**Kick-off: outdoor fused switch section for 4.16 kV feeders**

Plants and pumping stations need a way to switch, isolate and protect one three-phase feeder outdoors. We will build a free-standing section of medium-voltage metal-enclosed switchgear with a hand-operated load-break switch and fuses, 300 a year.

**Electrical**
- 4.76 kV maximum, 60 Hz; 60 kV impulse and 19 kV for one minute. Type tests follow IEEE C37.20.3.
- The switch carries and breaks 600 A, and closes safely on a fault of 40 kA asymmetrical (65 kA peak).
- It takes the current-limiting fuses that customers stock, up to 200E: 403 mm long, 76.2 mm ferrules, 305 mm clip centres. They are changed without tools.
- Supply and load cables up to 500 kcmil rise from below. Their lugs have two 14.3 mm holes, 44.45 mm apart.

**Operation**
- One person works it with at most 300 N. Contact speed must not depend on that person.
- The fuses can be reached only with the switch open, and the switch cannot be closed while they are exposed. The break itself must be visible first.
- The outer door takes a padlock, and so does the switch in both positions.

**Site**
- It stands in the open and must reach IP24. It keeps condensation off its insulation, in service and out of service. No low-voltage supply is brought to it.
- Existing pads have four half-inch anchors on 680 x 1,688 mm.
- Shut, it stays within 1,050 mm wide, 2,200 mm deep and 2,700 mm high as delivered.
- It weighs at most 1,100 kg and is unloaded by crane or fork truck.

Processes and suppliers are open.

**Design reasoning**

**Where three phases fit**

Two cases size this section: 600 A for years, and a 65 kA peak for an instant. At a phase pitch of 200 mm the peak pushes neighbouring bars apart with 2 x 10⁻⁷ x 65,000² / 0.2 = 4.2 kN a metre. The operator and the weather set most of the rest.

I first try switch and fuses side by side. Two groups of three poles at 200 mm need 1,200 mm, and the limit is 1,050. So the fuses hang below the switch, on the same three centre lines. Supply cables rise at the rear, the bars pass over the switch and come down to its jaws, and the current leaves through the fuses at the front. The switch frame is 620 mm wide and the drive stands beside it. The main shaft ends 9 mm inside the side sheet of a 914 mm body.

The phase bars are silvered copper, 50.8 x 6.35 mm: 600 / 323 = 1.9 A/mm². Porcelain posts 152 mm high hold them, with no span over 620 mm. Taken as a simple beam, such a span sees 4.2 x 0.62² / 8 = 0.20 kN m, or 74 MPa on edge. Glass-polyester barriers stand between the phases, and two partitions part the fuse bay from the supply side, which stays live.

**A break that can be seen**

A vacuum interrupter would break 600 A easily, but it hides its gap, so I would need a second, visible isolator in series. An air switch does both jobs. Each pole has two copper blades of 38.1 x 6.35 mm, which straddle a cast brass jaw 305 mm above the hinge. They carry 1.2 A/mm² in the full section and 1.7 beside a bolt hole. Disc springs press them on the jaw.

The main blades should not part the arc. A light arcing blade on each pole stays latched between tungsten-copper tips while the main blades leave. It lags by up to 50°, then snaps out through a narrow slot in a melamine chute, whose walls give off gas that cools the arc. The operator sees the blades through a polycarbonate window, and red and green flags on the main shaft confirm their position.

**Taking the speed away from the hand**

If the handle drove the blades directly, a 2 s stroke would move the contact through its 49° at 0.305 x 0.86 / 2 = 0.13 m/s. That is far too slow for an arc. A latched, separately charged spring would work, but it adds a charging stroke and a latch. I choose an over-centre spring, which is charged and released by one stroke of the handle.

The handle turns 130° and drives a crank through a chain with equal sprockets. A slot in the crank takes along a stud on the spring lever. The 14 N/mm spring rises from 810 N to 1,830 N at dead centre, then throws the lever ahead in the slot. Over the 80 mm that it extends toward open it gives (1,830 + 715) / 2 x 0.08 = 102 J. The stud then picks up a slotted plate on the main shaft, and arms and pushrods swing all three poles.

Charging takes at most 110 N m, or 244 N at 450 mm from the handle's axis. With friction I estimate 270 N.

The slots have a second job. If the blades stick, the crank catches the stud and forces them. At the end of the handle's stroke the shaft has been driven 130 - 18 - 80 = 32° of its 60°, so the handle cannot be pinned at open over closed main blades. The arcing blades still touch there, so before anyone relies on the padlock, the flag must show all green and the window three fully open poles.

I estimate that up to 70 J is left at the end of a throw. Bought hydraulic shock absorbers take it, rated 90 J for closing and 136 J for opening, each ahead of a stop screw.

**Locks that work without power**

The only low voltage comes from the section's own transformer. On the load side it is dead when the switch is open, exactly when an electric door lock would have to release. Fed from the supply bars, as it must be before release, it still dies with the supply, and the fuses must be reached then too. So the interlocks are mechanical.

A lock driven by the handle would be wrong as well. With stuck blades the handle moves 18 + 80 = 98° before it forces anything. A link therefore turns the door's locking cam from the main shaft. When the fuse door opens, a pawl drops into a notch in the handle's disc and stops the handle before the closing dead centre. A spring-loaded pin holds the handle at both ends of its stroke, and padlock holes lie beside the pin's track.

**Weather, heat and lifting**

The large panels of the skin are 3.04 mm steel. The roof overhangs 76 mm at front and rear, and its upturned sides lie under folded caps. The rear panels shed water downward over sponge tape. The weather door closes on a raised collar. Filtered louvres low and high let the heat out.

A 1 kVA transformer behind two small fuses feeds a 250 W heater. I tap it from the load side, so that it is dead whenever the fuse door can be opened. The price is a cold section when the switch is open, which the brief doesn't allow.

Blocks in the corner posts take four M16 eye bolts, each with 900 x 9.81 / 4 = 2.2 kN in a vertical lift. Two timbers keep 76 mm open for forks.

**Making 300 a year**

At this volume press tools for large panels don't pay, so sheet parts are laser-cut and folded, with flanges that a brake can reach. The louvres are punched. Bars are sawn, drilled and silvered. The brass terminals have shapes worth casting: they get 2° of draft, and their current faces are milled. The chute halves, 1,800 a year, are moulded with 1° of draft. Pins, hubs and sleeves are turned. Fuses, shock absorbers, chain, hinges, door handles, heater and control devices are bought.

The frame is welded and coated first. The switch is built on a bench. Its arms are welded to the shaft before it goes in, so the shaft's bearings are split and close round it afterwards. Then come transformer and heater, switch, fuse mounting, bars and barriers, inner front, handle and chain, sides, weather door and roof. The rear panels go on last.

**Check against the brief**

- Size: met, at 940 x 1,956 x 2,415 mm over roof caps, handles and skids, against 1,050 x 2,200 x 2,700.
- Mass: about 900 kg by estimate; to be weighed. Crane and fork truck are provided for by the eye-bolt threads and the 76 mm under the base; the lift is to be tested.
- Pad anchors: met once the timbers are taken off, by four 16 mm holes on 680 x 1,688 mm. Cable lugs: met, by pads with 14.3 mm holes 44.45 mm apart. Fuse size: met, by clips for 76.2 mm ferrules on 305 mm centres. The fuse has 2 mm of play at each end stop, and comes out forward without tools; the pull that its clips ask is to be tested.
- 600 A in switch and supply bars (the fuses limit the feeder to 200 A): the current densities are modest, but temperature rise and load breaking are to be tested.
- Impulse and one-minute voltage: to be tested at 60 and 19 kV, under IEEE C37.20.3 like the other type tests. I estimate 90 mm between bare phases, 75 mm to earth and an open gap of 157 mm. IEC 60071-2 gives 90 mm for 60 kV, so if the 75 mm flash over, that gap must be widened or covered.
- Closing on 40 kA: to be tested.
- Force: 270 N by estimate against 300; to be tested.
- Speed independent of the hand: met in normal working. Stuck blades are forced at the speed of the hand. But the hand drives the shaft no further than 32°, and the arcing blades leave their contacts only beyond 36°, so the springs still draw the arc; load breaking from there is to be tested too.
- Visible break, fuse access, blocked closing and padlocks: met by the mechanism, and for the outer door by the padlock eye on its handle.
- IP24: to be tested.
- Condensation: missed while the switch is open, because the heater is then off. It is provided for in service, still to be tested. Before release the transformer must move behind the partitions, where room has to be found, and be fed from the supply bars through fuses that break the full fault current alone. The model doesn't have this change yet: its transformer is still in front of the partitions and fed from the load side. With the supply dead as well, nothing heats the section: does the buyer count that as out of service?

The thinnest margin is at the start of opening. The spring meets the shaft with 48 N m and a blow of about 5 J, against some 45 N m of jaw friction. In closing it has 97 N m at the horns' tips against up to 80. Contact grease and correctly set disc springs matter. Before release both torques must be measured; if either falls short, the jaws need softer disc springs, because a stronger main spring would use up the 30 N left at the handle. In opening, the crank's positive drive is the reserve; at the horns' tips in closing there is none. The rear covers have no interlock, so they may be unbolted only with the supply locked off elsewhere.

design.py (build123d, millimetres) builds the pieces and their assembly, and ends with product, the parts list, where each made piece names the folder of its shop programs. Its other words: bodies: what moves as one, the first standing still; joins: how the copies of a body hold; joints: a tree, each at 0 in the pose drawn; stops: copies that meet at the end of a range; loops: pins that close a linkage; couples: gears, screws, belts and cables; followers: pushed along until they touch; springs: their two ends; order: each copy with the way it comes from, and how far; show: about six seconds of the product at work; along: threaded on before the wire is fixed; yearly: how many are made in a year; spec: the ratings, loads, sizes and flows of such a product; tools: tool points with their payload; harnesses: wires and cables with their ends, holds and runs, cut to length. Part 1 of 8:

FILE: design.py
"""Outdoor 5 kV, 600 A metal-enclosed fused load interrupter switchgear.

x runs across the rear face, y from the rear face to the front, z up from the floor.
Posts and panels have their origin on the floor beneath them, so their heights read as in the product.
Pieces of the poles and the drive are drawn in side view: X toward the front, Y up, Z along the shafts.
"""
from itertools import pairwise
from math import acos, atan2, cos, degrees, hypot, pi, radians, sin, tan

from build123d import *


# ---------------------------------------------------------------- Stock
LEAF, THIN, STRIP, SHEET, PLATE, BAR, LINK, THICK = 0.76, 1.52, 1.9, 3.04, 4.76, 6.35, 7.94, 9.53
BEND_R = {LEAF: 1.6, THIN: 1.6, STRIP: 2, SHEET: 3.2, PLATE: 5, BAR: 8}
CLEAR = {5: 5.5, 6: 6.6, 8: 9, 10: 11}
NUT_HOLE = {5: 7, 6: 8, 8: 10.5}  # centres a DIN 929 weld nut
PANEL_HOLE, SMALL_PANEL_HOLE = 10, 7.5  # M8 and M6 through a panel
INCH = 25.4
NEMA_HOLE, NEMA_PITCH, NEMA_END = 9 / 16 * INCH, 1.75 * INCH, 18  # NEMA CC 1 two-hole pad
BUS_W, BUS_EDGE = 2 * INCH, 1.6  # bus bar is drawn with round edges
BREAK, LEAD_IN = 0.5, 1  # chamfers
SHAFT_PLAY, PIN_PLAY, WELD_GAP = 0.08, 0.2, 0.2  # a fit's play comes off the shaft or pin
LINK_PIN, CLEVIS_PIN, CROSS_PIN, STOP_PIN, RIVET_HOLE = 8, 10, 10, 15, 4.1
E_CLIPS = {8: (6, 0.75), 10: (8, 1.05), 15: (12, 1.35)}  # diameter and width of the DIN 6799 groove, by the size of the pin
PIN_HEAD, PIN_END = 3, 2.5  # the head of a pin, and what stands beyond its clip
WASHER_T, SMALL_WASHER_T = 2, 1.6  # ISO 7089: M10, and M6 and M8
RELIEF_DEEP, RELIEF_W = 8, 3.5  # where a flange ends inside the blank

# ---------------------------------------------------------------- Enclosure
HALF, DEPTH, EAVE = 457, 1778, 2385
INSIDE = HALF - SHEET
SKID_W, SKID_H, SKID_Y = 89, 76, 45
CHANNEL_W, CHANNEL_H = 76, 38
BASE_TOP, BASE_SIDE_X = SKID_H + CHANNEL_H, INSIDE - CHANNEL_W / 2
BASE_SIDE_L, BASE_CROSS_L = DEPTH - 2 * SKID_Y - CHANNEL_W, 2 * (INSIDE - CHANNEL_W)
FLOOR = BASE_TOP + SHEET
ANCHOR_X, ANCHOR_HOLE, LAG_PILOT = 340, 16, 8
ANCHORS = [(x, y) for y in (SKID_Y, DEPTH - SKID_Y) for x in (-ANCHOR_X, ANCHOR_X)]
GLAND_YS, GLAND_OPENING, GLAND_LAP = (358, 1317), (686, 508), 20
GLAND_BOLTS = [(x, y) for x in (-353, 353) for y in (-240, 0, 240)]
POST_LEG = 57
SEAM_Y, SIDE_FOOT = 914, 101
PLUG_Z, PLUG_OFFSET = 2037, 52  # screws that close the holes for a neighbouring section
SHIM_T, SHIM_W = 4, 26  # behind each seam flange, shims are added or left out to suit the welded frame
SEAM_TAPE, SEAM_TAPE_W = 6, 10
MID_W, MID_TOE, PLUG_SLOT = 98, 44, 20
MID_FACE = SEAM_Y - SHIM_T / 2 - SHEET - SHIM_T
MID_Y = MID_FACE - MID_W / 2
SEAM_ZS = (FLOOR + 1, EAVE - POST_LEG - 1)
SEAM_BOLT_X, SEAM_BOLT_ZS = 427, (240, 560, 880, 1160, 1270, 1640, 1930, 2250)
OVERHANG, DRIP, DRIP_HALF, UPSTAND = 76, 51, 432, 24.4
CAP_X, CAP_W, CAP_TOP, CAP_EDGE = 470, 28, 28, 4
CAP_TOE_X, TOE_TAPE_W = 382, 56
ROOF_BOLT_X, ROOF_BOLT_YS = 420, (-620, -210, 210, 620)  # from the middle of the depth
ROOF_BOLTS = [(x, DEPTH / 2 + y) for x in (-ROOF_BOLT_X, ROOF_BOLT_X) for y in ROOF_BOLT_YS]
EYE_BOLT, EYE_BOLT_HOLE, EYE_BOLT_STOP = 16, 18, 24  # four DIN 580 eye bolts lift the section; in service, bolts plug their holes
EYE_BOLT_X, EYE_BOLT_Y = 405, 33  # a ring 63 across turns 5 clear of the roof cap
EYE_BOLTS = [(x, y) for x in (-EYE_BOLT_X, EYE_BOLT_X) for y in (EYE_BOLT_Y, DEPTH - EYE_BOLT_Y)]
BLOCK_L, BLOCK_W, BLOCK_H, BLOCK_CORNER, BLOCK_NOTCH = 65, 50, 25, 6, (14, 12)  # the cover rails' flanges are notched for it
BLOCK_HOLE = (INSIDE - PLATE - EYE_BOLT_X, EYE_BOLT_Y - SHEET - PLATE)

# Rear face: the upper vent panel sheds water onto the covers, and they lap over the lower one
PANEL_HALF, BOLT_X = 449, 434
ROW_XS = (-BOLT_X / 2, 0, BOLT_X / 2)
TOP_ROW, MID_ROW, LOW_ROW = 2122, 1212, 262
RAIL_RISE, RAIL_DROP = 35, 30  # from a row of bolts to the edges of its rail
RAIL_ROWS = (LOW_ROW, MID_ROW, TOP_ROW, EAVE - RAIL_RISE)
UPPER_VENT_ZS, LOWER_VENT_ZS = (2318, 2182), (205, 135)
UPPER_COVER_ZS, LOWER_COVER_ZS = (TOP_ROW, 1905, 1628, 1351, MID_ROW), (1073, 796, 519, LOW_ROW)
POST_ZS = UPPER_VENT_ZS + UPPER_COVER_ZS + LOWER_COVER_ZS + LOWER_VENT_ZS
SCREW_X, SCREW_ZS = 438, (2356, 2280)
COVER_TOP, COVER_SEAM, COVER_FOOT, LOWER_VENT_TOP = 2141, 1197, 245, 285
JOGGLE, DRIP_LIP = 16, 14
TAPE, TAPE_FITTED, TAPE_W, RAIL_TAPE, ROOF_TAPE = 3, 2, 28, (-22, 18), (60, 36)
TAPE_STOP, SPACER_OD, SPACER_BORE = 16, 10, 6.4  # washers and spacers in the sponge, on which the bolts tighten
FELT, FELT_W = 2, 14  # under the roof caps
ROOF_Z = EAVE + TAPE_FITTED
TOE_TOP = SHEET + TAPE_FITTED + STRIP
LOUVRE_W, LOUVRE_H, LOUVRE_ZS, LOUVRE_SCREW_X = 800, 110, (176, 2287), 381
SLAT_L, SLAT_W, SLAT_H, SLAT_PITCH, SLAT_COUNT = 98, 19, 7, (120, 25), (6, 3)
FILTER_T, FILTER_IN, LOUVRE_TAPE = 18, 6, (4, 6)  # the tape reaches so far outside and inside the panel's edge
LOUVRE_RIM = FILTER_T - TAPE_FITTED
VENT_W, VENT_H, VENT_X = 345, 76, 182.5  # two air openings behind each louvre panel
LIFT_X, LIFT_ZS, LIFT_CENTRES, LIFT_SEAT = 337, (738, 1692), 117, 12
LIFT_W, LIFT_HALF = 26, ((43, 27), (46, 0), (72, 0), (70, 24), (54, 42))  # one foot of a lift handle, from under its grip to over it
LABEL_W, LABEL_H, LABEL_ZS = 116, 97, (771, 869, 1718, 1816)

# Front: a raised collar under the weather door
DOOR_FACE, DOOR_DEEP, DOOR_FOOT, DOOR_TOP = 1831, 32, 245, 2200
DOOR_MID = (DOOR_FOOT + DOOR_TOP) / 2
SEAL, SEAL_FITTED = 12, 8
COLLAR_OUT = DOOR_FACE - SHEET - SEAL_FITTED - DEPTH
COLLAR_X, COLLAR_FOOT, COLLAR_TOP, JAMB_LIP, LIP = 415, 277, 2168, 26, 32
JAMB_ZS = (519, MID_ROW, 1905)
COLLAR_ZS = (LOWER_VENT_ZS[1], LOW_ROW) + JAMB_ZS + UPPER_VENT_ZS
KNUCKLE_R, LEAF_L, LEAF_W, LEAF_T, HINGE_PIN = 6.5, 100, 40, 3, 6.5
KNUCKLE_PLAY, HINGE_PLAY = 3, 0.4  # along the pin and round it: room for what the welded leaves stray
DOOR_AXIS, DOOR_HINGE_ZS, DOOR_SWING = (HALF + KNUCKLE_R, DEPTH + 10), (450, DOOR_MID, 1995), 100
LATCH_X, LATCH_THROW, SPINDLE, SPINDLE_HOLE, SPINDLE_THREAD = -338, 35, 8, 16, 19
TONGUE, TONGUE_W, EAR_W, RAMP_FROM, RAMP_ANGLE = 65, 24, 22, (30, -5), 14
LATCH_GAP = SEAL_FITTED + SHEET + 0.2  # from the inside of a door to its latch tongue
LATCH_BACK = SHEET + LATCH_GAP + PLATE  # from the face of a door to the back of its latch tongue
ROD_BITE = 22  # thrown, a latch rod lies so far behind its lip, and ends 7 short of the shelf
ROD_REACH = COLLAR_TOP - LIP + ROD_BITE - DOOR_MID
ROD_L, ROD_W, ROD_JOGGLE = ROD_REACH - LATCH_THROW, 19, (90, 150)
ROD_TIP, ROD_BEVEL = PLATE - BAR + 0.8, 20
GUIDE_AT, GUIDE_W, GUIDE_DEEP = ROD_REACH - 44, 40, 25
ROSE_SCREWS = ((-17, 0), (17, 0))
CLIP_FOOT, CLIP_LEG, CLIP_W, CLIP_HOLE, EARTH_LUG_W = 32, 60, 50, 42, 20
STAY_Z, STAY_W, STAY_SLOT, STAY_KEYHOLE = 326, 28, 8.4, (14.6, 21)
STAY_POST_D, STAY_COLLAR_D, STAY_DROP, STAY_GRIP, STAY_LUG_L = 20, 14, 5, BAR + 2, 200
STAY_Y = DEPTH + COLLAR_OUT / 2
STAY_ON_DOOR, STAY_ON_SILL = (250, STAY_Y), (60, STAY_Y)
SMALL_GRIP = PLATE + BAR + 0.3

# Inner front
INNER_Y, INNER_X0, INNER_X1, INNER_DEEP = 1650, 295, 444, 38
FUSE_DOOR_HALF, FUSE_DOOR_FOOT, FUSE_DOOR_TOP, FUSE_DOOR_DEEP, FUSE_DOOR_SWING = 292, 350, 1480, 25, 114
FUSE_DOOR_AXIS, FUSE_HINGE_ZS = (FUSE_DOOR_HALF + 7, INNER_Y + KNUCKLE_R), (520, 1310)
FUSE_LATCH = (LATCH_THROW + EAR_W / 2 - FUSE_DOOR_HALF, 850)  # turned open, the ears of the tongue stay within the door's edge
DOOR_GAP, POST_TONGUE_GAP, DOOR_TONGUE_GAP, WINDOW_FLANGE = 3, 110, 120, 60
RACK_Z, RACK_H, RACK_DEEP, RACK_LIP, RACK_PITCH, RACK_HOLES = 600, 260, 110, 20, 100, (16, 80)  # for three spare fuses
INNER_BOLT_X, INNER_HALF, KICK_BOLT_ZS, WINDOW_PANEL_ZS = 315, 330, (160, 325), (1530, 1820, 2110)
WINDOW_Z, WINDOW_W, WINDOW_H, WINDOW_CORNER = 1700, 480, 260, 20
WINDOW_RIM, PANE_T, PANE_HOLE = 28, 6, 12
WINDOW_BOLTS = [(x, y) for x in (-225, 0, 225) for y in (-144, 144)]

# ---------------------------------------------------------------- Switch
PITCH = 200
POLES = (-PITCH, 0, PITCH)
BARRIER_XS = (-1.5 * PITCH, -0.5 * PITCH, 0.5 * PITCH, 1.5 * PITCH)
BARRIER_REACH, BARRIER_ZS = (330, 520), (740, 1350, 1450, 1990)  # it widens from the fuses to the blades
RAIL_Y, RAIL_HALF = MID_FACE - PLATE, 444
FRAME_HALF, FRAME_DEEP, FRAME_RETURN, FRAME_BOLT_X = 310, 144, 55, 275
FRAME_SPAN, FRAME_RAILS = (-150, 450), (-110, 410)  # heights from the hinge line
PUSHROD_W, PUSHROD_T, PUSHROD_TONGUE = 32, 0.75 * INCH, 58  # it buckles at 5 kN; the whole spring on one stuck pole gives 2.5 kN
PUSHROD_SLOT_W, PUSHROD_SLOT_ZS = 44, (84, 220)
SLING_HOLE, SLING_Z, FUSE_CHANNEL_H = 25, 420, 100
FRAME_Y = RAIL_Y + FRAME_DEEP
HINGE_Z, BLADE_L = 1450, 305
JAW_Z = HINGE_Z + BLADE_L
SWITCH_RAIL_ZS = [HINGE_Z + z for z in FRAME_RAILS]
BARRIER_CLIP_ZS = (HINGE_Z + FRAME_SPAN[0] + CLIP_W / 2, HINGE_Z + FRAME_SPAN[1] - CLIP_W / 2)
POST_H, POST_CORE, POST_RIB = 152, 95, 111
RIB_COUNT, RIB_PITCH, RIB_ROOT, RIB_TIP = 4, 26, 18, 10
CAP_D, CAP_T, CAP_PROUD, CAP_BOLT = 72, 26, 16, 25.4  # four M10 on the 2 inch circle of an indoor NEMA post
CAP_THREAD, CAP_DRILL, CAP_DRILLED = 18.5, 8.5, 21  # the holes are blind, so that no cement gets in; the bolts enter 16.2 at most
ACROSS_CAP, ALONG_CAP = [(-CAP_BOLT, 0), (CAP_BOLT, 0)], [(0, -CAP_BOLT), (0, CAP_BOLT)]
CEMENT_T = 3  # it takes up what the porcelain strays in the kiln
STEM_D, STEM_L = 38, 34  # head and stem lie 44 deep in their cement, which bears a fault's 370 N m
CAP_GROOVE, CAP_GROOVE_W, CAP_GROOVE_ZS = 2, 8, (6, 20)  # they key the cement
POLE_Y = FRAME_Y + POST_H
PIVOT, BLADE_W, HINGE_R = 60, 1.5 * INCH, 25  # PIVOT: from the top of the insulators to the blade
PUSH_AT, ARC_AT = 125, 165  # along the blade: the pushrod's pin and the arcing blade's pivot
ARC_L, ARC_W, ARC_LAG, PIVOT_BOSS_R = 177, 16, 50, 15
BLADE_OUT, BLADE_ENDS = THICK / 2 + BAR, (-22, BLADE_L + 30)
BASE_HALF, BASE_TAPER, JAW_PAD, SPACER_D = 38, (30, 55), 85, 15
JAW_PAD_END, JAW_SEAT = JAW_PAD + NEMA_PITCH + NEMA_END, PIVOT - PLATE
HORN_R, HORN_Y, HORN_LEAD, HORN_TAPER = 10, 19, 2, 9
HORNS = ((JAW_SEAT + 28, HORN_Y), (JAW_SEAT + 16, -HORN_Y))
PIVOT_HUB_D, NECK_D, CONTACT_BOLT = 20, 14, 10.2
JAW_PINCH = 0.4  # the jaw is so much thicker than the spacer between the blades, so their disc springs press them on it
JAW_DISC = (20, CONTACT_BOLT, 0.5, 0.7)  # 1.15 high when free: 245 N on each contact, and 150 N to pull a greased blade off its jaw
HINGE_HOLE, HINGE_DISC = 14, (28, 14.2, 0.8, 1.55)  # outside, bore, thickness and fitted height; 1.8 high when free: 435 N
HINGE_SLEEVE_L = 2 * (BLADE_OUT + HINGE_DISC[3])
ARC_DISC = (23.7, 14.3, 0.4, 0.6)  # 0.9 high when free: 76 N hold the arcing blade flat on its hub, with 0.35 N m of drag
HUB_NECK = SHEET + ARC_DISC[3]
CAST_DRAFT, ROOT_R = 2, 2.3
BUFFER_D, BUFFER_L, BUFFER_AT = 32, 16, ARC_AT - PUSH_AT  # it takes 1 J from the arcing blade at each end of its lag
ARC_ROOT_W = 24
TIP_L, TIP_T, TIP_LAP, TIP_LEAD, TANG_W = 40, 5.6, 10, 10, 6
COIL_WIRE, COIL_R, COIL_PITCH, COIL_TURNS = 2.5, 12.5, 3.8, 7  # the arcing blade's spring
COIL_START, COIL_LEG, HOOK_AT, HOOK_R = 16, 42, 38, 5
COIL_PRELOAD = 85  # degrees: 0.95 N m at rest, 1.5 N m when the arcing blade lags most
CHUTE_X, CHUTE_T, CHUTE_BACK, CHUTE_TOP, CHUTE_R = 52, 11, 11, 72, 156
CHUTE_FLARE, CHUTE_FLARE_L = 3.5, 15  # the slot's mouth is so much wider on each side
HUB_L = CHUTE_X - SHEET / 2 - BLADE_OUT
BRACKET_TOP, BRACKET_OUT = 59, 42
CHUTE_BOLTS, CONTACT_Y, CONTACT_RIVETS = ((26, -25), (26, 49)), 22, (23, 34)  # the springs' bosses stand clear of a socket on the jaw's bolt
ARC_SLOT, CONTACT_W, CONTACT_HEEL, CONTACT_ROOM, CONTACT_ROOM_X, CONTACT_ROOM_DEEP = 9, 20, 15, (74, 26), 51, 8
CONTACT_JOGGLE, CONTACT_END, CONTACT_OUT = (44, 51), 80, 6  # the leaf steps out to the back of its tip
CONTACT_ROOT, CONTACT_LIFT = 38, 4  # it bends beyond its rivets, by so many degrees at most
CONTACT_SET = 5  # degrees by which its knee is bent further than it sits
CATCH_X, CATCH_H = PIVOT + ARC_W / 2 + 1.5, 1.8
CONTACT_FACE = ((-15.5, 0), (0, 0), (0.5, -CATCH_H), (2.5, -CATCH_H), (15.5, 2.2))  # land, catch, crest and lead-in, from the foot of the catch
TIP_ROOM, TIP_ROOM_X, TIP_ROOM_DEEP, BLISTER_WALL = (36, 24), 69, 10, 3.5
BACKING_OD, BACKING_WIRE, BACKING_COILS, BACKING_L, BACKING_PRELOAD = 10, 1.2, 5, 14, 6  # 5.3 N/mm: 32 N behind each contact tip
BACKING_AT, BACKING_POCKET, BACKING_SEAT = (CATCH_X, CONTACT_Y), BACKING_OD + 1.2, CONTACT_OUT + LEAF + BACKING_L
FERRULE_D, FERRULE_L, FERRULE_WALL, CLIP_CENTRES, FUSE_L = 76.2, 76, 1.5, 305, 403  # 3 inch ferrules on 12 inch centres, 15 7/8 inches over all
FUSE_OUT, FUSE_CLIP_W, FUSE_CLIP_BOLTS = 54, 50, (-12.7, 12.7)
FUSE_STOP_W, FUSE_STOP_H, FUSE_END_PLAY = 20, 34, 2
CLIP_SET = 2  # degrees by which the fuse clips are bent further than they sit
UPPER_CLIP_Z = HINGE_Z - 85
HINGE_PAD_END = UPPER_CLIP_Z - HINGE_Z - FUSE_CLIP_W / 2 - 2
LOWER_CLIP_Z = UPPER_CLIP_Z - CLIP_CENTRES
FUSE_RAIL_Z, LOAD_PAD_Z, TAP_Z = 960, 880, 909
TOP_RAIL_Z, TOP_RAIL_Y = 2000, RAIL_Y - CHANNEL_W / 2
# A fault of 40 kA asymmetrical is 25 kA symmetrical and peaks at 65 kA: 4.2 kN a metre.
REAR_RAIL_Y, REAR_RAIL_ZS = 570, (1560, 2000)  # no span of bar is over 620
LINE_PAD_Z, BUS_HOLE = REAR_RAIL_ZS[0] - 80, 12  # the pad lies close under its post, and the cable is clamped 195 under its lug: 55 MPa in the bar
LINE_Y = REAR_RAIL_Y - POST_H
SIDE_RAIL_ZS = (1090, *(z - CHANNEL_W for z in REAR_RAIL_ZS))
SIDE_RAIL_Y0, SIDE_RAIL_Y1 = SHEET + POST_LEG, MID_Y - MID_W / 2
SIDE_RAIL_Y = (SIDE_RAIL_Y0 + SIDE_RAIL_Y1) / 2
CABLE_HOLE, CABLE_OUT = 31, 15  # 1 under the jacket of a 5 kV cable of 500 kcmil; CABLE_OUT: from a pad to the middle of its cable
SUPPORT_Y, SUPPORT_W, SUPPORT_T, SUPPORT_BOLT_X = LINE_Y - BAR - CABLE_OUT, 40, INCH, 430
TIE_RODS, TIE_ROD_STEP, TIE_ROD_D, TIE_ROD_L, TIE_ROD_THREAD = ((490, 1960), (300, 800)), -30, 16, PITCH - PLATE, 28
PARTITION_Y, PARTITION_ZS = SIDE_RAIL_Y1 - PLATE, (FLOOR + 2, 1040, 1330)  # its foot, seam and top
PARTITION_BOLT_ZS = SEAM_BOLT_ZS[:5]
GROUND_NOTCH = (62, 70)
LEAD_TIE, LEAD_TIE_HOLES = (110, 770), ((-7, 0), (7, 0))  # a transformer lead is tied through each inner barrier
JAW_GUARD_FRONT, JAW_GUARD_SLOT, JAW_GUARD_BOLTS = 30, 10, [(x, -46) for x in (-250, 0, 250)]
POST_CUTOUT, BLADE_CUTOUT = (53, POST_H + 20), (21, POST_H + 145)  # half the width and the reach of the jaw guard's openings
GUARD_TAB_X, GUARD_TAB_W, GUARD_TAB_L, GUARD_TAB_SLOT = 72, 18, 14, (30, 5.5)
JAW_GUARD_Z = FUSE_DOOR_TOP + DOOR_GAP - PLATE
BUS_TOP, BUS_REACH = TOP_RAIL_Z + POST_H, POLE_Y + PLATE + THICK - LINE_Y
BUS_ENDS = (LINE_PAD_Z - NEMA_PITCH - NEMA_END, JAW_Z + JAW_PAD - NEMA_END)
LOAD_BAR_ENDS = (LOAD_PAD_Z - NEMA_PITCH - NEMA_END - FUSE_RAIL_Z, LOWER_CLIP_Z + FUSE_CLIP_W / 2 + 2 - FUSE_RAIL_Z)

# Drive. Angles are those of the closed switch, from the front toward the top.
# The handle turns the crank, whose slot takes the stud of the spring lever to dead centre. From there the spring throws the lever
# ahead of the crank, and the stud takes the main shaft along by the slot of the shaft plate. Should the blades stick, the crank
# catches up with the stud and forces them: the handle can't reach its open hole until they stand 19 degrees open.
SHAFT_D, SHAFT_BACK, SHAFT_UP, SHAFT_SWING = 30, 64, 60, 60
SHAFT_AT = (FRAME_Y - SHAFT_BACK, HINGE_Z + SHAFT_UP)
ARM_L, ARM_ANGLE, ARM_HUB_R = 196, 172, 27  # near toggle when closed: the jaws' friction asks 45 N m of the shaft, and 80 at the horns' tips
ARM_GAP = 20
ARM_GRIP = ARM_GAP + 2 * BAR + 0.3
BEARING_D, BEARING_BOSS, BEARING_L, BEARING_FLANGE = 80, 40, 14, 6
BEARING_BOLTS = ((0, -31), (0, 31))
BEARING_BORE = SHAFT_D + 0.25  # the shaft runs free with a cheek 1.3 degrees out of square
HALF_D, HALF_BOSS, HALF_KERF, HALF_BOLTS = 94, 50, 7 / 32 * INCH, ((-14, 34), (14, 34))  # the split bearings of the main shaft
INNER_BEAD, OUTER_BEAD = 6, 10  # room for the fillets that weld stop lever and shaft plate to the shaft
HUB_D, COLLAR_L, BUSH_D, BUSH_L, CRANK_HUB_D = 50, 25, 34, 20, 44
THROW_R, DEAD_CENTRE, THROWS = 100, 90, (68, 72)  # THROWS: the spring lever's swing from dead centre to closed and to open
THROW_ANGLE = DEAD_CENTRE + THROWS[0]
STUD_R, STUD_D, STUD_L, SLOT_PLAY = 62, 16, 45, 0.4
SECTOR_R, SECTOR_END, SECTOR_BOSS_R = 82, 24, 33  # crank arm and shaft plate; SECTOR_END: degrees beyond the slot
SHAFT_LOST, CRANK_LOST = sum(THROWS) - SHAFT_SWING, max(THROWS)  # lost motion: the thrown stud never strikes the crank
CRANK_PAST = 14  # degrees beyond dead centre to which the crank follows the stud in closing; over the last 6 it can start stiff blades
CRANK_ANGLE = DEAD_CENTRE + CRANK_PAST + CRANK_LOST
TRUNNION_R, TRUNNION_D, TRUNNION_FLAT, SPRING_ROD_D, ROD_HOLE, GAG_HOLE = 440, 30, 10, 16, 16.5, 5
YOKE_GAP, YOKE_W, YOKE_H, YOKE_FOOT = 60, 104, 64, -145
YOKE_BOLTS = [(x, y) for x in (-25, 25) for y in (-128, -68)]
SPRING_OD, SPRING_WIRE, SPRING_COILS, SPRING_PRELOAD = 56, 8, 27, 58  # 14 N/mm: 810 N closed, 1830 N at dead centre, 715 N open
# It holds the blades home with 80 N m, takes them up with a blow of 5 J and 48 N m in opening, and gives 97 at the horns' tips; charging it takes up to 270 N at the grip.
TRUNNION_SEAT = SPRING_OD + 2
EYE_NECK, SEAT_T, SPIGOT_D, SPIGOT_L = 42, 6, 38, 70  # between its spigots the spring is 4 diameters long, and stays straight
CHAIN_PITCH, ROLLER_D, TOOTH_T, HANDLE_TEETH, CRANK_TEETH = 12.7, 7.92, 7.2, 24, 24  # ANSI 40
LINK_PLATES = ((11.6, 9), (10.4, 7))  # height and waist of the inner and the outer plates
LINK_T, ROLLER_W, TURNBUCKLE_L = 1.5, 8, 90
CHAIN_LINKS = 17  # to each side of a sprocket's middle; a stroke moves the chain by 9 links
HANDLE_Y, HANDLE_Z, HANDLE_L, HANDLE_SWING = INNER_Y - 64, 1150, 490, 130
HANDLE_AT, HANDLE_ANGLE = (HANDLE_Y, HANDLE_Z), HANDLE_SWING / 2
HANDLE_W, HANDLE_SLOT, GRIP_L = 32, 380, 110
HANDLE_END = (HANDLE_L - HANDLE_W / 2, 0)
CHEEK_FRONT_ZS, CHEEK_BACK, CHEEK_FOOT = (-110, 250), ((-22, 250), (-45, 70)), (-45, -45)
CHEEK_TAIL, CHEEK_TAIL_W = 190, 52
BRACE_W, BRACE_H, BRACE_WALL, BRACE_FROM = 2.5 * INCH, 1.5 * INCH, 3.2, 135  # it takes the chain's pull, 2.3 kN, back to the switch's rail
STOP_PIN_R, STOP_PIN_ANGLE = 62, 165  # the pin through both cheeks on which the handle ends its stroke
INDEX_R, INDEX_PULL, INDEX_W, INDEX_H = 105, 13, 48, 84
INDEX_HOLE, INDEX_PLAY, INDEX_LEAD = 10, 0.3, 1.5
PADLOCK_R, PADLOCK_ANGLE, PADLOCK_HOLE = 98, 17, 9  # beyond each end of the index pin's track, and inside it
INDEX_KNOB = ((0, 22), (11.5, 22), (12.5, 21), (12.5, 16), (7, 12), (7, 0))
INDEX_TIP, SLEEVE_D, SLEEVE_RIM_D, SLEEVE_RIM = INDEX_R + 15, 13, 18, 2
INDEX_SPRING_OD, INDEX_WIRE, INDEX_COILS, INDEX_PRELOAD = 16.4, 1.2, 7, 14  # 0.73 N/mm: 10 N at rest, 20 N when pulled
LOCK_AT, LOCK_SHAFT_D, LOCK_BORE = (HANDLE_Y, 1376), 5 / 8 * INCH, 16  # the shaft of the door lock; a link turns it from the main shaft
LOCK_ARM_R, LOCK_ARM_ANGLE, LOCK_LEVER_R, LOCK_LEVER_ANGLE = 62, -72, 55, -77
LOCK_LINK_W, LOCK_RING = 20, 10
CAM_R, CAM_RIM, CAM_TRACK, CAM_GATE = 56, 12, 24, 13  # CAM_GATE: half the angle of the keeper's way out
KEEPER_XS, KEEPER_THROAT_X = (-16, 10), -6
KEEPER_NOSE = (24, 34)  # from the lock's shaft; the pawl bars the handle before the nose can stand in the cam's gate
HANDLE_DISC_R, NOTCH_W, NOTCH_DEEP = INDEX_R + HANDLE_W / 2, 22, 12
NOTCH_SWING = 55  # the notch lies under the pawl over all of the travel in which the handle of the open switch is idle
PAWL_UP, PAWL_ANGLE, PAWL_DROP = 148, 135, 13  # its pivot lies inside the line of the load, so that the load draws it in
PAWL_W, PAWL_NOSE_W, PAWL_ELBOW_R, PAWL_FINGER_W, PAWL_FINGER_Z = 22, 18, 143, 12, -70  # lifted, the nose is 10 clear: the door may stand 7 proud
PAWL_SHAFT_D, PAWL_HUB_D, PAWL_BOSS_R, PAWL_PIN, PAWL_PIN_AT = 12, 24, 20, 4, 20
FLAG_X, FLAG_R, FLAG_L, FLAG_W, FLAG_SCREWS = -46, 48, 46, 36, ((27, 0), (39, 0))
FLAG_ROOT, FLAG_SPREAD, FLAG_WINDOW_X, FLAG_WINDOW = 20, 18, -70, (40, 32)
STOP_ANGLE, STOP_R, STOP_HALF, STOP_GAP, LEVER_FILLET = 180 + SHAFT_SWING / 2, 55, 14, 14, 20
LUG_W, LUG_T, LUG_L, STOP_SCREW_L = 25, 20, 42, 50
# The blades end each throw with up to 70 J, which a shock absorber takes ahead of each stop screw: over the last 16 degrees
# in opening, and in closing over the last 8 only, when the blades already lie on both horns of the jaw.
DAMPER_R, DAMPER_LEANS = 90, (4, 7.5)  # closing and opening; each stands square to the stop lever at about half its stroke
DAMPER_D, DAMPER_PITCH, DAMPER_L, DAMPER_STROKES, DAMPER_SPARE = 25, 1.5, 94, (INCH / 2, INCH), 0.6
ADAPTOR_D, ADAPTOR_L = 30, 38  # the lever strikes up to 9 degrees askew, so a side-load adaptor guides the plunger and spares the piston rod
PLUNGER_D, PLUNGER_L, BUTTON_R = 16, 60, 8
DAMPER_NOSE = BUTTON_R + DAMPER_SPARE  # places along a shock absorber count from its button, pushed in
DAMPER_LUG_AT, DAMPER_LUG_L, DAMPER_LUG_W, DAMPER_LUG_H, DAMPER_HOLE = 66, 50, 38, 50, 25.5
DAMPER_NUT_FLATS, DAMPER_NUT_H = 30, 8
END_PLAY = 0.5
CLEVIS_GRIP, STOP_GRIP = 2 * BLADE_OUT + 0.3, BRACE_W + 2 * LINK + END_PLAY
BOSS_X = FRAME_HALF + BEARING_L + END_PLAY  # the drive lies toward -x; these are distances from the middle
SPRING_X = FRAME_HALF + LINK + YOKE_GAP / 2
CRANK_X = SPRING_X + BLADE_OUT + END_PLAY
STOP_OUT = BOSS_X + COLLAR_L / 2 - FRAME_HALF
CHAIN_X = 413
CRANK_HUB_L = CHAIN_X - TOOTH_T / 2 - CRANK_X
END_COLLAR_X = CHAIN_X + TOOTH_T / 2 + END_PLAY
THRUST_D, THRUST_T = 42, 2.5  # the washers beside the handle sprocket and the spring lever
OUTER_CHEEK_X = CHAIN_X - TOOTH_T / 2 - END_PLAY - THRUST_T - BEARING_L - LINK
CHEEK_XS = (OUTER_CHEEK_X - BRACE_W - LINK, OUTER_CHEEK_X)
LEVER_X = CHEEK_XS[1] - END_PLAY - 2 * COLLAR_L - THICK  # a gloved hand has 52 between the grip and the jamb
INDEX_X = LEVER_X + THICK + 2
CAM_X = -269
PAWL_HUB_L = CHEEK_XS[1] - CHEEK_XS[0] - LINK - 2 * END_PLAY
PAWL_HUB_X = END_PLAY - CHEEK_XS[1]
PAWL_SHAFT_ENDS = (-396, -260)
LOCK_X = END_COLLAR_X + COLLAR_L  # the outer face of the lock's arm and lever
LOCK_HUB_L = LOCK_X - CHEEK_XS[1] - LINK - END_PLAY
LOCK_HUB_XS = (-LOCK_X, END_PLAY - CHEEK_XS[0])
LOCK_SHAFT_ENDS = (-444, -261)
FORK_DEEP, SPROCKET_PIN = 22, 15

# Control transformer, 4160 to 120 V, 1 kVA at 1.25 T. Its pieces are drawn about the middle of the coil.
TRANSFORMER_Y, TRANSFORMER_Z, TRANSFORMER_VA = 920, 132, 1000
TRANSFORMER_BOLTS = [(x, y) for x in (-128, 128) for y in (-58, 58)]
BASE_CROSS_YS = (711, TRANSFORMER_Y)
CORE_LEG, CORE_WINDOW, CORE_STACK = 27, (48, 102), 70  # the E and I laminations are drawn as two blocks
CORE_X, CORE_Y = 2 * CORE_LEG + CORE_WINDOW[0], CORE_LEG + CORE_WINDOW[1] / 2
CORE_BOLTS = [(i * (CORE_X - CORE_LEG / 2), k * (CORE_Y - CORE_LEG / 2)) for i in (-1, 1) for k in (-1, 1)]
FOOT_WEB, FOOT_TOE = 106, 143
EYE_PLAY = 0.5
EYE_X, EYE_Z = CORE_LEG + EYE_PLAY, CORE_STACK / 2 + EYE_PLAY
SECONDARY_BUILD, SECONDARY_L, SECONDARY_VOLTS, SECONDARY_TURNS, SECONDARY_WIRE = (4, 12), 86, 120, 100, 2  # builds count from the eye
PRIMARY_BUILD, PRIMARY_L, PRIMARY_VOLTS, PRIMARY_TURNS, PRIMARY_WIRE = (20, 36), 60, 4160, 3467, 0.355
RESIN_BUILD, RESIN_L = 46, 100
DECK_Z, DECK_T, DECK_L, FIN_W, FIN_H = 120, 24, 140, 14, 35  # the deck carries the primary fuses, with a fin between them
INSERT_FLATS, INSERT_L, INSERT_THREAD = 9, 14, 11
PRIMARY_X, PRIMARY_CLIP, PRIMARY_D, PRIMARY_FERRULE, PRIMARY_OUT, PRIMARY_CLIP_W = 62, 57, 25.4, 29, 20, 18
TAB_Y, TAB_W = 88, 14
SECONDARY_Y, SECONDARY_Z, SECONDARY_BOSS = 64, -67, (64, 24)
TAIL_D, TAIL_R, TAIL_X, PRIMARY_TAIL_Y, SECONDARY_TAIL_Y = 2, 4, 20, 15, 40  # from the windings to the inserts
PRIMARY_TAIL_Z = DECK_Z - INSERT_L + 2.5

# Auxiliaries
GROUND_X, GROUND_SPAN, GROUND_STAND_YS, GROUND_PAD_YS = -400, (145, 1535), (165, 740, 1515), (215, 1465)
GROUND_UP = 180  # an earth cable rises through a gland plate, and bends on a radius of 150 into its lug
GROUND_Z = FLOOR + GROUND_UP
STAND_LEG, STAND_HOLE, STAND_H = 1.5 * INCH, 22, GROUND_UP + 25
EARTH_Y, PLATE_EARTH, FLOOR_LUG = 1000, (-130, 70), (430, 1170)
BOND_X, BOND_ZS, DOOR_BOND_X, FUSE_BOND_X, POST_LUG_X = 320, (1120, 1200), 330, 230, 335
CONTROL_X, CONTROL_Y, CONTROL_BOLTS = 430, 1400, ((-27, -130), (-27, 130))
CONTROL_L, CONTROL_H, CONTROL_FOOT = 340, 430, 45
BASE_SIDE_NUTS = [(CONTROL_Y + y - DEPTH / 2, BASE_SIDE_X - CONTROL_X - x) for x, y in CONTROL_BOLTS]
FLOOR_TIES = [(x, 1026) for x in (-300, -157, 50, 128)]
HEATER_TIE, TIE_H = (411, 645), 10
# The 120 V circuit is fused beside the transformer, and runs in steel conduit to an earthed box behind the hinge post.
HOLDER_AT, HOLDER_ALONG = (185, 1003), 9
CONDUIT_D, CONDUIT_WALL, CONDUIT_R, CONDUIT_MOUTH, CONDUIT_X = 16, 1.5, 48, (290, 1012), 376
CONDUIT_Z, CONDUIT_IN, CONDUIT_CLIP_AT, CONDUIT_CLIP_W = FLOOR + CLIP_HOLE, 5, 25, 32
BOX_X, BOX_HALF, BOX_ZS, BOX_DEEP = (INNER_X0 + INNER_X1) / 2, 68, (130, 840), 53
BOX_Y = INNER_Y - SHEET - BOX_DEEP
HATCH_AT, HATCH, HATCH_LAP, HATCH_SCREWS = (BOX_X, 710), (114, 190), (7, 24), ((0, -107), (0, 107))
LEAD_HOLE, DIAL_D = 14, 22
DIN_L, DIN_H, DIN_SCREWS = 75, 7.5, ((-25, 0), (25, 0))
DEVICE_XS, MOUTH_Z = {"Heater breaker": 28, "Thermostat": -5, "Terminal block": -33}, 16
DEVICES = {  # width, height, shoulder, nose and terminals
    "Heater breaker": (17.8, 90, 44, 68, ((0, -1), (0, 1))),
    "Thermostat": (33, 60, 28, 38, ((7, 1), (-7, 1))),
    "Terminal block": (6.2, 48, 28, 40, ((0, -1), (0, 1))),
    "Secondary fuse": (17.5, 78, 40, 58, ((0, -1), (0, 1)))}
HEATER_Z, HEATER_SCREWS, GUARD_SCREWS = 340, ((-145, 0), (145, 0)), ((0, -62), (0, 62))
HEATER_HALF, HEATER_W, HEATER_FOOT, HEATER_STAND, HEATER_LEAD_Z = 134, 38, 155, 18, 40
SHEATH_L, SHEATH_T, HEATER_CAP = 250, 9, (36, 30, 20)
HEATER_FIN, HEATER_FIN_PITCH, HEATER_FINS = (0.8, 51, 35), 6, 32
GUARD_L, GUARD_HALF, GUARD_FOOT, GUARD_H = 260, 45, 72, 55
GUARD_HOLE, GUARD_PITCH, GUARD_COUNT = 10, 20, (12, 3)

PX, PY, PZ, NX, NY, NZ = (1, 0, 0), (0, 1, 0), (0, 0, 1), (-1, 0, 0), (0, -1, 0), (0, 0, -1)
FLIP, HALF_TURN = Rot(180, 0, 0), Rot(0, 0, 180)


def polar(r, angle):
    return r * cos(radians(angle)), r * sin(radians(angle))


def reach(a, b):
    """Length and angle of the line from a to b."""
    return hypot(b[0] - a[0], b[1] - a[1]), degrees(atan2(b[1] - a[1], b[0] - a[0]))


def shifted(points, by):
    return [(u + by[0], v + by[1]) for u, v in points]


def spaced(count, pitch):
    return [pitch * (k - (count - 1) / 2) for k in range(count)]


def symmetric(half):
    """The points and their mirror images, as one run."""
    return [*half, *((-u, v) for u, v in half[::-1])]


def both_sides(x, heights):
    return [(side * x, z) for side in (-1, 1) for z in heights]


[ARM_PIN] = shifted([polar(ARM_L, ARM_ANGLE)], SHAFT_AT)
BLADE_PIN = (POLE_Y + PIVOT, HINGE_Z + PUSH_AT)
PUSHROD_L, PUSHROD_ANGLE = reach(ARM_PIN, BLADE_PIN)
THROW_PIN, TRUNNION = shifted([polar(THROW_R, THROW_ANGLE), polar(TRUNNION_R, DEAD_CENTRE)], SHAFT_AT)
STRUT_L, STRUT_ANGLE = reach(THROW_PIN, TRUNNION)
SPRING_L = STRUT_L - EYE_NECK - 2 * SEAT_T - TRUNNION_FLAT
CHAIN_L, CHAIN_ANGLE = reach(SHAFT_AT, HANDLE_AT)
BRACE_REACH, BRACE_ANGLE = reach(HANDLE_AT, (RAIL_Y, SWITCH_RAIL_ZS[0]))
LOCK_ARM_PIN, LOCK_ARM_OPEN = shifted([polar(LOCK_ARM_R, LOCK_ARM_ANGLE - swing) for swing in (0, SHAFT_SWING)], SHAFT_AT)
[LOCK_LEVER_PIN] = shifted([polar(LOCK_LEVER_R, LOCK_LEVER_ANGLE)], LOCK_AT)
LOCK_LINK_L, LOCK_LINK_ANGLE = reach(LOCK_ARM_PIN, LOCK_LEVER_PIN)
LOCK_SPAN, LOCK_SIGHT = reach(LOCK_AT, LOCK_ARM_OPEN)
LOCK_SWING = (LOCK_LEVER_ANGLE - LOCK_SIGHT - degrees(acos((LOCK_SPAN ** 2 + LOCK_LEVER_R ** 2 - LOCK_LINK_L ** 2) / (2 * LOCK_SPAN * LOCK_LEVER_R)))) % 360
CONDUIT_RUNS = (CONDUIT_X - CONDUIT_MOUTH[0], BOX_Y + CONDUIT_IN - CONDUIT_MOUTH[1])
GROMMET_AT = (CONTROL_X - HEATER_LEAD_Z, FLOOR + HEATER_Z)
TAIL_RUN, TAIL_ANGLE = reach((TAIL_X, PRIMARY_TAIL_Y), (PRIMARY_X, PRIMARY_CLIP))
STAY_SHUT, STAY_ANGLE = reach(STAY_ON_DOOR, STAY_ON_SILL)
STAY_ARM, STAY_ARM_ANGLE = reach(DOOR_AXIS, STAY_ON_DOOR)
STAY_OPEN = reach(*shifted([polar(STAY_ARM, STAY_ARM_ANGLE - DOOR_SWING)], DOOR_AXIS), STAY_ON_SILL)[0]
SPRING_ROD_L = round(STRUT_L) + 12
GAG_AT = SPRING_ROD_L - 14
MAIN_SHAFT_ENDS, HANDLE_SHAFT_ENDS = (-END_COLLAR_X - COLLAR_L - 2.5, BOSS_X + COLLAR_L + OUTER_BEAD), (-CHAIN_X - 27, BEARING_L + 3 - CHEEK_XS[0])
MAIN_SHAFT_PINS = ((-END_COLLAR_X - COLLAR_L / 2, 0),)  # place and angle of each hub
HANDLE_SHAFT_PINS = (*((-LEVER_X - THICK - k * COLLAR_L, 90) for k in (0.5, 1.5)), (-CHAIN_X - SPROCKET_PIN, CHAIN_ANGLE + 90))
INDEX_GRIP = INDEX_W - SHEET - 1.5  # from the knob to the clip of the index pin
INDEX_SPRING_L = INDEX_GRIP - SHEET - SLEEVE_RIM


# ================================================================ Sketch and feature helpers
def at_x(x):
    return Plane.YZ.offset(x)


def at_y(y):
    return Plane.XZ.offset(-y)


def at_z(z):
    return Plane.XY.offset(z)


def swung(angle, about=(0, 0)):
    """The XY plane, with its X at the angle."""
    return Plane(about, polar(1, angle), PZ)


def folded(plane, points, t, radii=None):
    """Section of a folded sheet. The points follow one face; the metal lies to their left."""
    face = [Vector(p) for p in points]
    ways = [(b - a).normalized() for a, b in pairwise(face)]
    lefts = [Vector(-w.Y, w.X) for w in ways]
    back = [p + (m + n) * (t / (1 + m.dot(n))) for p, m, n in zip(face, lefts[:1] + lefts, lefts + lefts[-1:])]
    bends = list(zip(radii or [BEND_R[t]] * len(ways), (a.cross(b).Z > 0 for a, b in pairwise(ways))))
    with BuildSketch(plane) as sketch:
        with BuildLine():
            FilletPolyline(face, radius=[r + t if outer else r for r, outer in bends])
            FilletPolyline(back, radius=[r if outer else r + t for r, outer in bends])
            Line(face[0], back[0])
            Line(face[-1], back[-1])
        make_face()
    return sketch.sketch


def oblong(plane, u0, u1, v0, v1, r=0):
    with BuildSketch(plane) as sketch:
        with Locations(((u0 + u1) / 2, (v0 + v1) / 2)):
            RectangleRounded(u1 - u0, v1 - v0, r) if r else Rectangle(u1 - u0, v1 - v0)
    return sketch.sketch


def centred(plane, w, h, at=(0, 0), r=0):
    return oblong(plane, at[0] - w / 2, at[0] + w / 2, at[1] - h / 2, at[1] + h / 2, r)


def outline(plane, points, r=0):
    with BuildSketch(plane) as sketch:
        Polygon(*points, align=None)
        if r:
            fillet(sketch.vertices(), r)
    return sketch.sketch


def discs(plane, d, points=((0, 0),)):
    with BuildSketch(plane) as sketch:
        with Locations(*points):
            Circle(d / 2)
    return sketch.sketch


def hexagon(plane, flats):
    with BuildSketch(plane) as sketch:
        RegularPolygon(flats / 2, 6, major_radius=False)
    return sketch.sketch


def link(plane, a, b, width):
    """A bar with round ends about the points a and b."""
    with BuildSketch(plane) as sketch:
        SlotCenterPoint(((a[0] + b[0]) / 2, (a[1] + b[1]) / 2), b, width)
    return sketch.sketch


def sector(r0, r1, start, end):
    with BuildSketch() as sketch:
        with BuildLine():
            for r in (r0, r1):
                CenterArc((0, 0), r, start, end - start)
            for angle in (start, end):
                Line(polar(r0, angle), polar(r1, angle))
        make_face()
    return sketch.sketch


def arc_track(r, width, start, end):
    """A slot with round ends along an arc."""
    with BuildSketch() as sketch:
        with BuildLine():
            for side, angle in ((-1, start), (1, end)):
                CenterArc((0, 0), r + side * width / 2, start, end - start)
                CenterArc(polar(r, angle), width / 2, angle, side * 180)
        make_face()
    return sketch.sketch


def cut(sketch, depth=20):
    extrude(sketch, depth, both=True, mode=Mode.SUBTRACT)


def holes(plane, d, points=((0, 0),), depth=20):
    cut(discs(plane, d, points), depth)


def turned(*profile):
    """Revolves a profile of (radius, z) about Z."""
    revolve(outline(Plane.XZ, profile), Axis.Z)


def tube(outer, bore, length):
    with BuildPart() as part:
        turned((bore / 2, 0), (outer / 2, 0), (outer / 2, length), (bore / 2, length))
    return part.part


def sleeve(outer, bore, length, edge=BREAK):
    """A tube with its four edges chamfered."""
    with BuildPart() as part:
        add(tube(outer, bore, length))
        chamfer(part.edges().filter_by(GeomType.CIRCLE), edge)
    return part.part


def rims(part, d):
    """The full circles of diameter d."""
    return [e for e in part.edges().filter_by(GeomType.CIRCLE) if e.is_closed and abs(2 * e.radius - d) < 0.01]


def round_bar(plane, d, length):
    with BuildPart() as part:
        extrude(discs(plane, d), length)
        chamfer(rims(part, d), LEAD_IN)
    return part.part


def mirrored(piece, about=Plane.YZ):
    with BuildPart() as part:
        add(piece)
        mirror(about=about, mode=Mode.REPLACE)
    return part.part


# ================================================================ Frame
def make_skid():
    with BuildPart() as part:
        extrude(centred(at_z(0), 2 * HALF, SKID_W), SKID_H, PZ)
        holes(at_z(0), LAG_PILOT, both_sides(ANCHOR_X, [0]), SKID_H)
    return part.part


def base_channel(length, hole=0, points=()):
    """Rolled channel along X, toes down."""
    with BuildPart() as part:
        extrude(oblong(at_x(-length / 2), -CHANNEL_W / 2, CHANNEL_W / 2, 0, CHANNEL_H), length, PX)
        cut(oblong(at_x(0), PLATE - CHANNEL_W / 2, CHANNEL_W / 2 - PLATE, 0, CHANNEL_H - PLATE), length)
        if hole:
            holes(at_z(CHANNEL_H), hole, points)
    return part.part


def make_base_end():
    return base_channel(2 * INSIDE, ANCHOR_HOLE, both_sides(ANCHOR_X, [0]))


def make_base_side():
    return base_channel(BASE_SIDE_L, NUT_HOLE[8], BASE_SIDE_NUTS)


def make_base_cross():
    return base_channel(BASE_CROSS_L)


def make_floor():
    with BuildPart() as part:
        extrude(oblong(at_z(0), -INSIDE, INSIDE, SHEET, DEPTH - SHEET, BEND_R[PLATE] + PLATE), SHEET, PZ)  # flush with the corner posts
        for y in GLAND_YS:
            cut(centred(at_z(0), *GLAND_OPENING, (0, y), 10))
            holes(at_z(0), NUT_HOLE[6], shifted(GLAND_BOLTS, (0, y)))
        holes(at_z(0), ANCHOR_HOLE, ANCHORS)
        holes(at_z(0), NUT_HOLE[8], shifted(TRANSFORMER_BOLTS, (0, TRANSFORMER_Y)) + shifted(CONTROL_BOLTS, (CONTROL_X, CONTROL_Y)))
        holes(swung(90, HOLDER_AT), NUT_HOLE[5], DIN_SCREWS)
    return part.part


def make_gland_plate():
    """Aluminium, so that no steel rings a single phase; cut for conduits on site."""
    x, y = (size / 2 + GLAND_LAP for size in GLAND_OPENING)
    with BuildPart() as part:
        extrude(oblong(at_z(0), -x, x, -y, y, 6), SHEET, PZ)
        holes(at_z(0), CLEAR[6], GLAND_BOLTS)
    return part.part


def make_corner_post_a():
    with BuildPart() as part:
        extrude(folded(at_z(FLOOR), [(0, POST_LEG), (0, 0), (POST_LEG, 0)], PLATE), EAVE - FLOOR, PZ)
        holes(at_y(0), NUT_HOLE[8], [(INSIDE - BOLT_X, z) for z in POST_ZS])
        holes(at_y(0), 5, [(INSIDE - SCREW_X, z) for z in SCREW_ZS])
    return part.part


def make_corner_post_b():
    return mirrored(make_corner_post_a())

def make_lifting_block():
    with BuildPart() as part:
        extrude(oblong(at_z(0), 0, BLOCK_L, 0, BLOCK_W, BLOCK_CORNER), BLOCK_H / 2, both=True)
        holes(at_z(0), EYE_BOLT, [BLOCK_HOLE])
    return part.part


def make_middle_post():
    w = MID_W / 2
    with BuildPart() as part:
        extrude(folded(at_z(FLOOR), [(MID_TOE, w), (0, w), (0, -w), (MID_TOE, -w)], PLATE), EAVE - POST_LEG - FLOOR, PZ)
        holes(at_y(0), NUT_HOLE[8], [(INSIDE - SEAM_BOLT_X, z) for z in SEAM_BOLT_ZS], MID_W)
        cut(link(at_x(0), *both_sides(PLUG_SLOT / 2, [PLUG_Z]), CLEAR[6]))
    return part.part


def make_top_rail():
    length = DEPTH - 2 * (SHEET + POST_LEG)
    with BuildPart() as part:
        extrude(folded(at_y(-length / 2), [(POST_LEG, 0), (0, 0), (0, -POST_LEG)], PLATE), length, PY)
        holes(at_z(0), NUT_HOLE[8], [(INSIDE - ROOF_BOLT_X, y) for y in ROOF_BOLT_YS])
    return part.part


def make_cover_rail():
    half, (notch_w, notch_h) = INSIDE - POST_LEG, BLOCK_NOTCH
    with BuildPart() as part:
        extrude(folded(at_x(-half), [(CHANNEL_H, RAIL_RISE), (0, RAIL_RISE), (0, -RAIL_DROP)], PLATE), 2 * half, PX)
        for corner in both_sides(half, [RAIL_RISE]):
            cut(centred(at_y(0), 2 * notch_w, 2 * notch_h, corner), CHANNEL_H)
        holes(at_y(0), NUT_HOLE[8], [(x, 0) for x in ROW_XS])
    return part.part


def rail_section(x):
    """Formed channel with its web on z = 0 and its toes down."""
    w = CHANNEL_W / 2
    return folded(at_x(x), [(w, -CHANNEL_H), (w, 0), (-w, 0), (-w, -CHANNEL_H)], PLATE)


def make_side_rail():
    length = SIDE_RAIL_Y1 - SIDE_RAIL_Y0
    with BuildPart() as part:
        extrude(rail_section(-length / 2), length, PX)
        holes(at_y(0), NUT_HOLE[8], shifted(both_sides(SUPPORT_W / 2, [SUPPORT_BOLT_X - INSIDE]), (SUPPORT_Y - SIDE_RAIL_Y, 0)), CHANNEL_W)
    return part.part


def post_bolts(heights):
    return [(x + side * CAP_BOLT, z) for z in heights for x in POLES for side in (-1, 1)]


def make_mounting_rail():
    with BuildPart() as part:
        extrude(rail_section(-RAIL_HALF), 2 * RAIL_HALF, PX)
        holes(at_z(0), CLEAR[10], post_bolts([0]) + both_sides(FRAME_BOLT_X, [0]))
    return part.part


def inner_post():
    points = [(INNER_X1, -INNER_DEEP), (INNER_X1, 0), (INNER_X0, 0), (INNER_X0, -INNER_DEEP)]
    with BuildPart() as part:
        extrude(folded(at_z(FLOOR), points, SHEET), EAVE - PLATE - FLOOR, PZ)
        holes(at_y(0), NUT_HOLE[6], [(INNER_BOLT_X, z) for z in KICK_BOLT_ZS + WINDOW_PANEL_ZS])
    return part.part


def make_hinge_post():
    with BuildPart() as part:
        add(inner_post())
        holes(at_y(0), CLEAR[6], [(BOND_X, BOND_ZS[1])])
        cut(centred(at_y(0), *HATCH, HATCH_AT, 5))
        holes(at_y(0), NUT_HOLE[5], shifted(HATCH_SCREWS, HATCH_AT))
    return part.part


def tongue_gap(x, height, back):
    """The opening in a flange through which the fuse door's latch swings."""
    return oblong(at_x(x), -back, PLATE - LATCH_BACK + 0.3, FUSE_LATCH[1] - height / 2, FUSE_LATCH[1] + height / 2)


def make_operator_post():
    with BuildPart() as part:
        add(mirrored(inner_post()))
        cut(centred(at_y(0), THICK + 2, HANDLE_SLOT, (-LEVER_X - THICK / 2, HANDLE_Z), 2))
        cut(tongue_gap(-INNER_X0, POST_TONGUE_GAP, LATCH_BACK + 6), 5)
    return part.part


def make_handle_cheek():
    front = INNER_Y - SHEET - HANDLE_Y
    tail = shifted([polar(CHEEK_TAIL_W / 2, BRACE_ANGLE + side) for side in (-90, 90)], polar(CHEEK_TAIL, BRACE_ANGLE))
    with BuildPart() as part:
        extrude(outline(at_z(0), [*((front, z) for z in CHEEK_FRONT_ZS), *CHEEK_BACK, *tail, CHEEK_FOOT]), LINK, PZ)
        holes(at_z(0), SHAFT_D + 2)
        holes(at_z(0), 8, BEARING_BOLTS)
        holes(at_z(0), STOP_PIN + 0.1, [polar(STOP_PIN_R, STOP_PIN_ANGLE)])
        holes(at_z(0), PAWL_SHAFT_D + END_PLAY, [(0, PAWL_UP)])
        holes(at_z(0), LOCK_SHAFT_D + END_PLAY, [(0, LOCK_AT[1] - HANDLE_Z)])
    return part.part


def make_handle_brace():
    """Rectangular tube along X, from between the handle cheeks to the switch's lower rail, where it is mitred."""
    with BuildPart() as part:
        extrude(centred(at_x(BRACE_FROM), BRACE_H, BRACE_W, r=2 * BRACE_WALL), BRACE_REACH, PX)
        cut(centred(at_x(BRACE_FROM), BRACE_H - 2 * BRACE_WALL, BRACE_W - 2 * BRACE_WALL, r=BRACE_WALL), BRACE_REACH)
        split(bisect_by=Plane((BRACE_REACH, 0), z_dir=polar(1, -BRACE_ANGLE)))
    return part.part
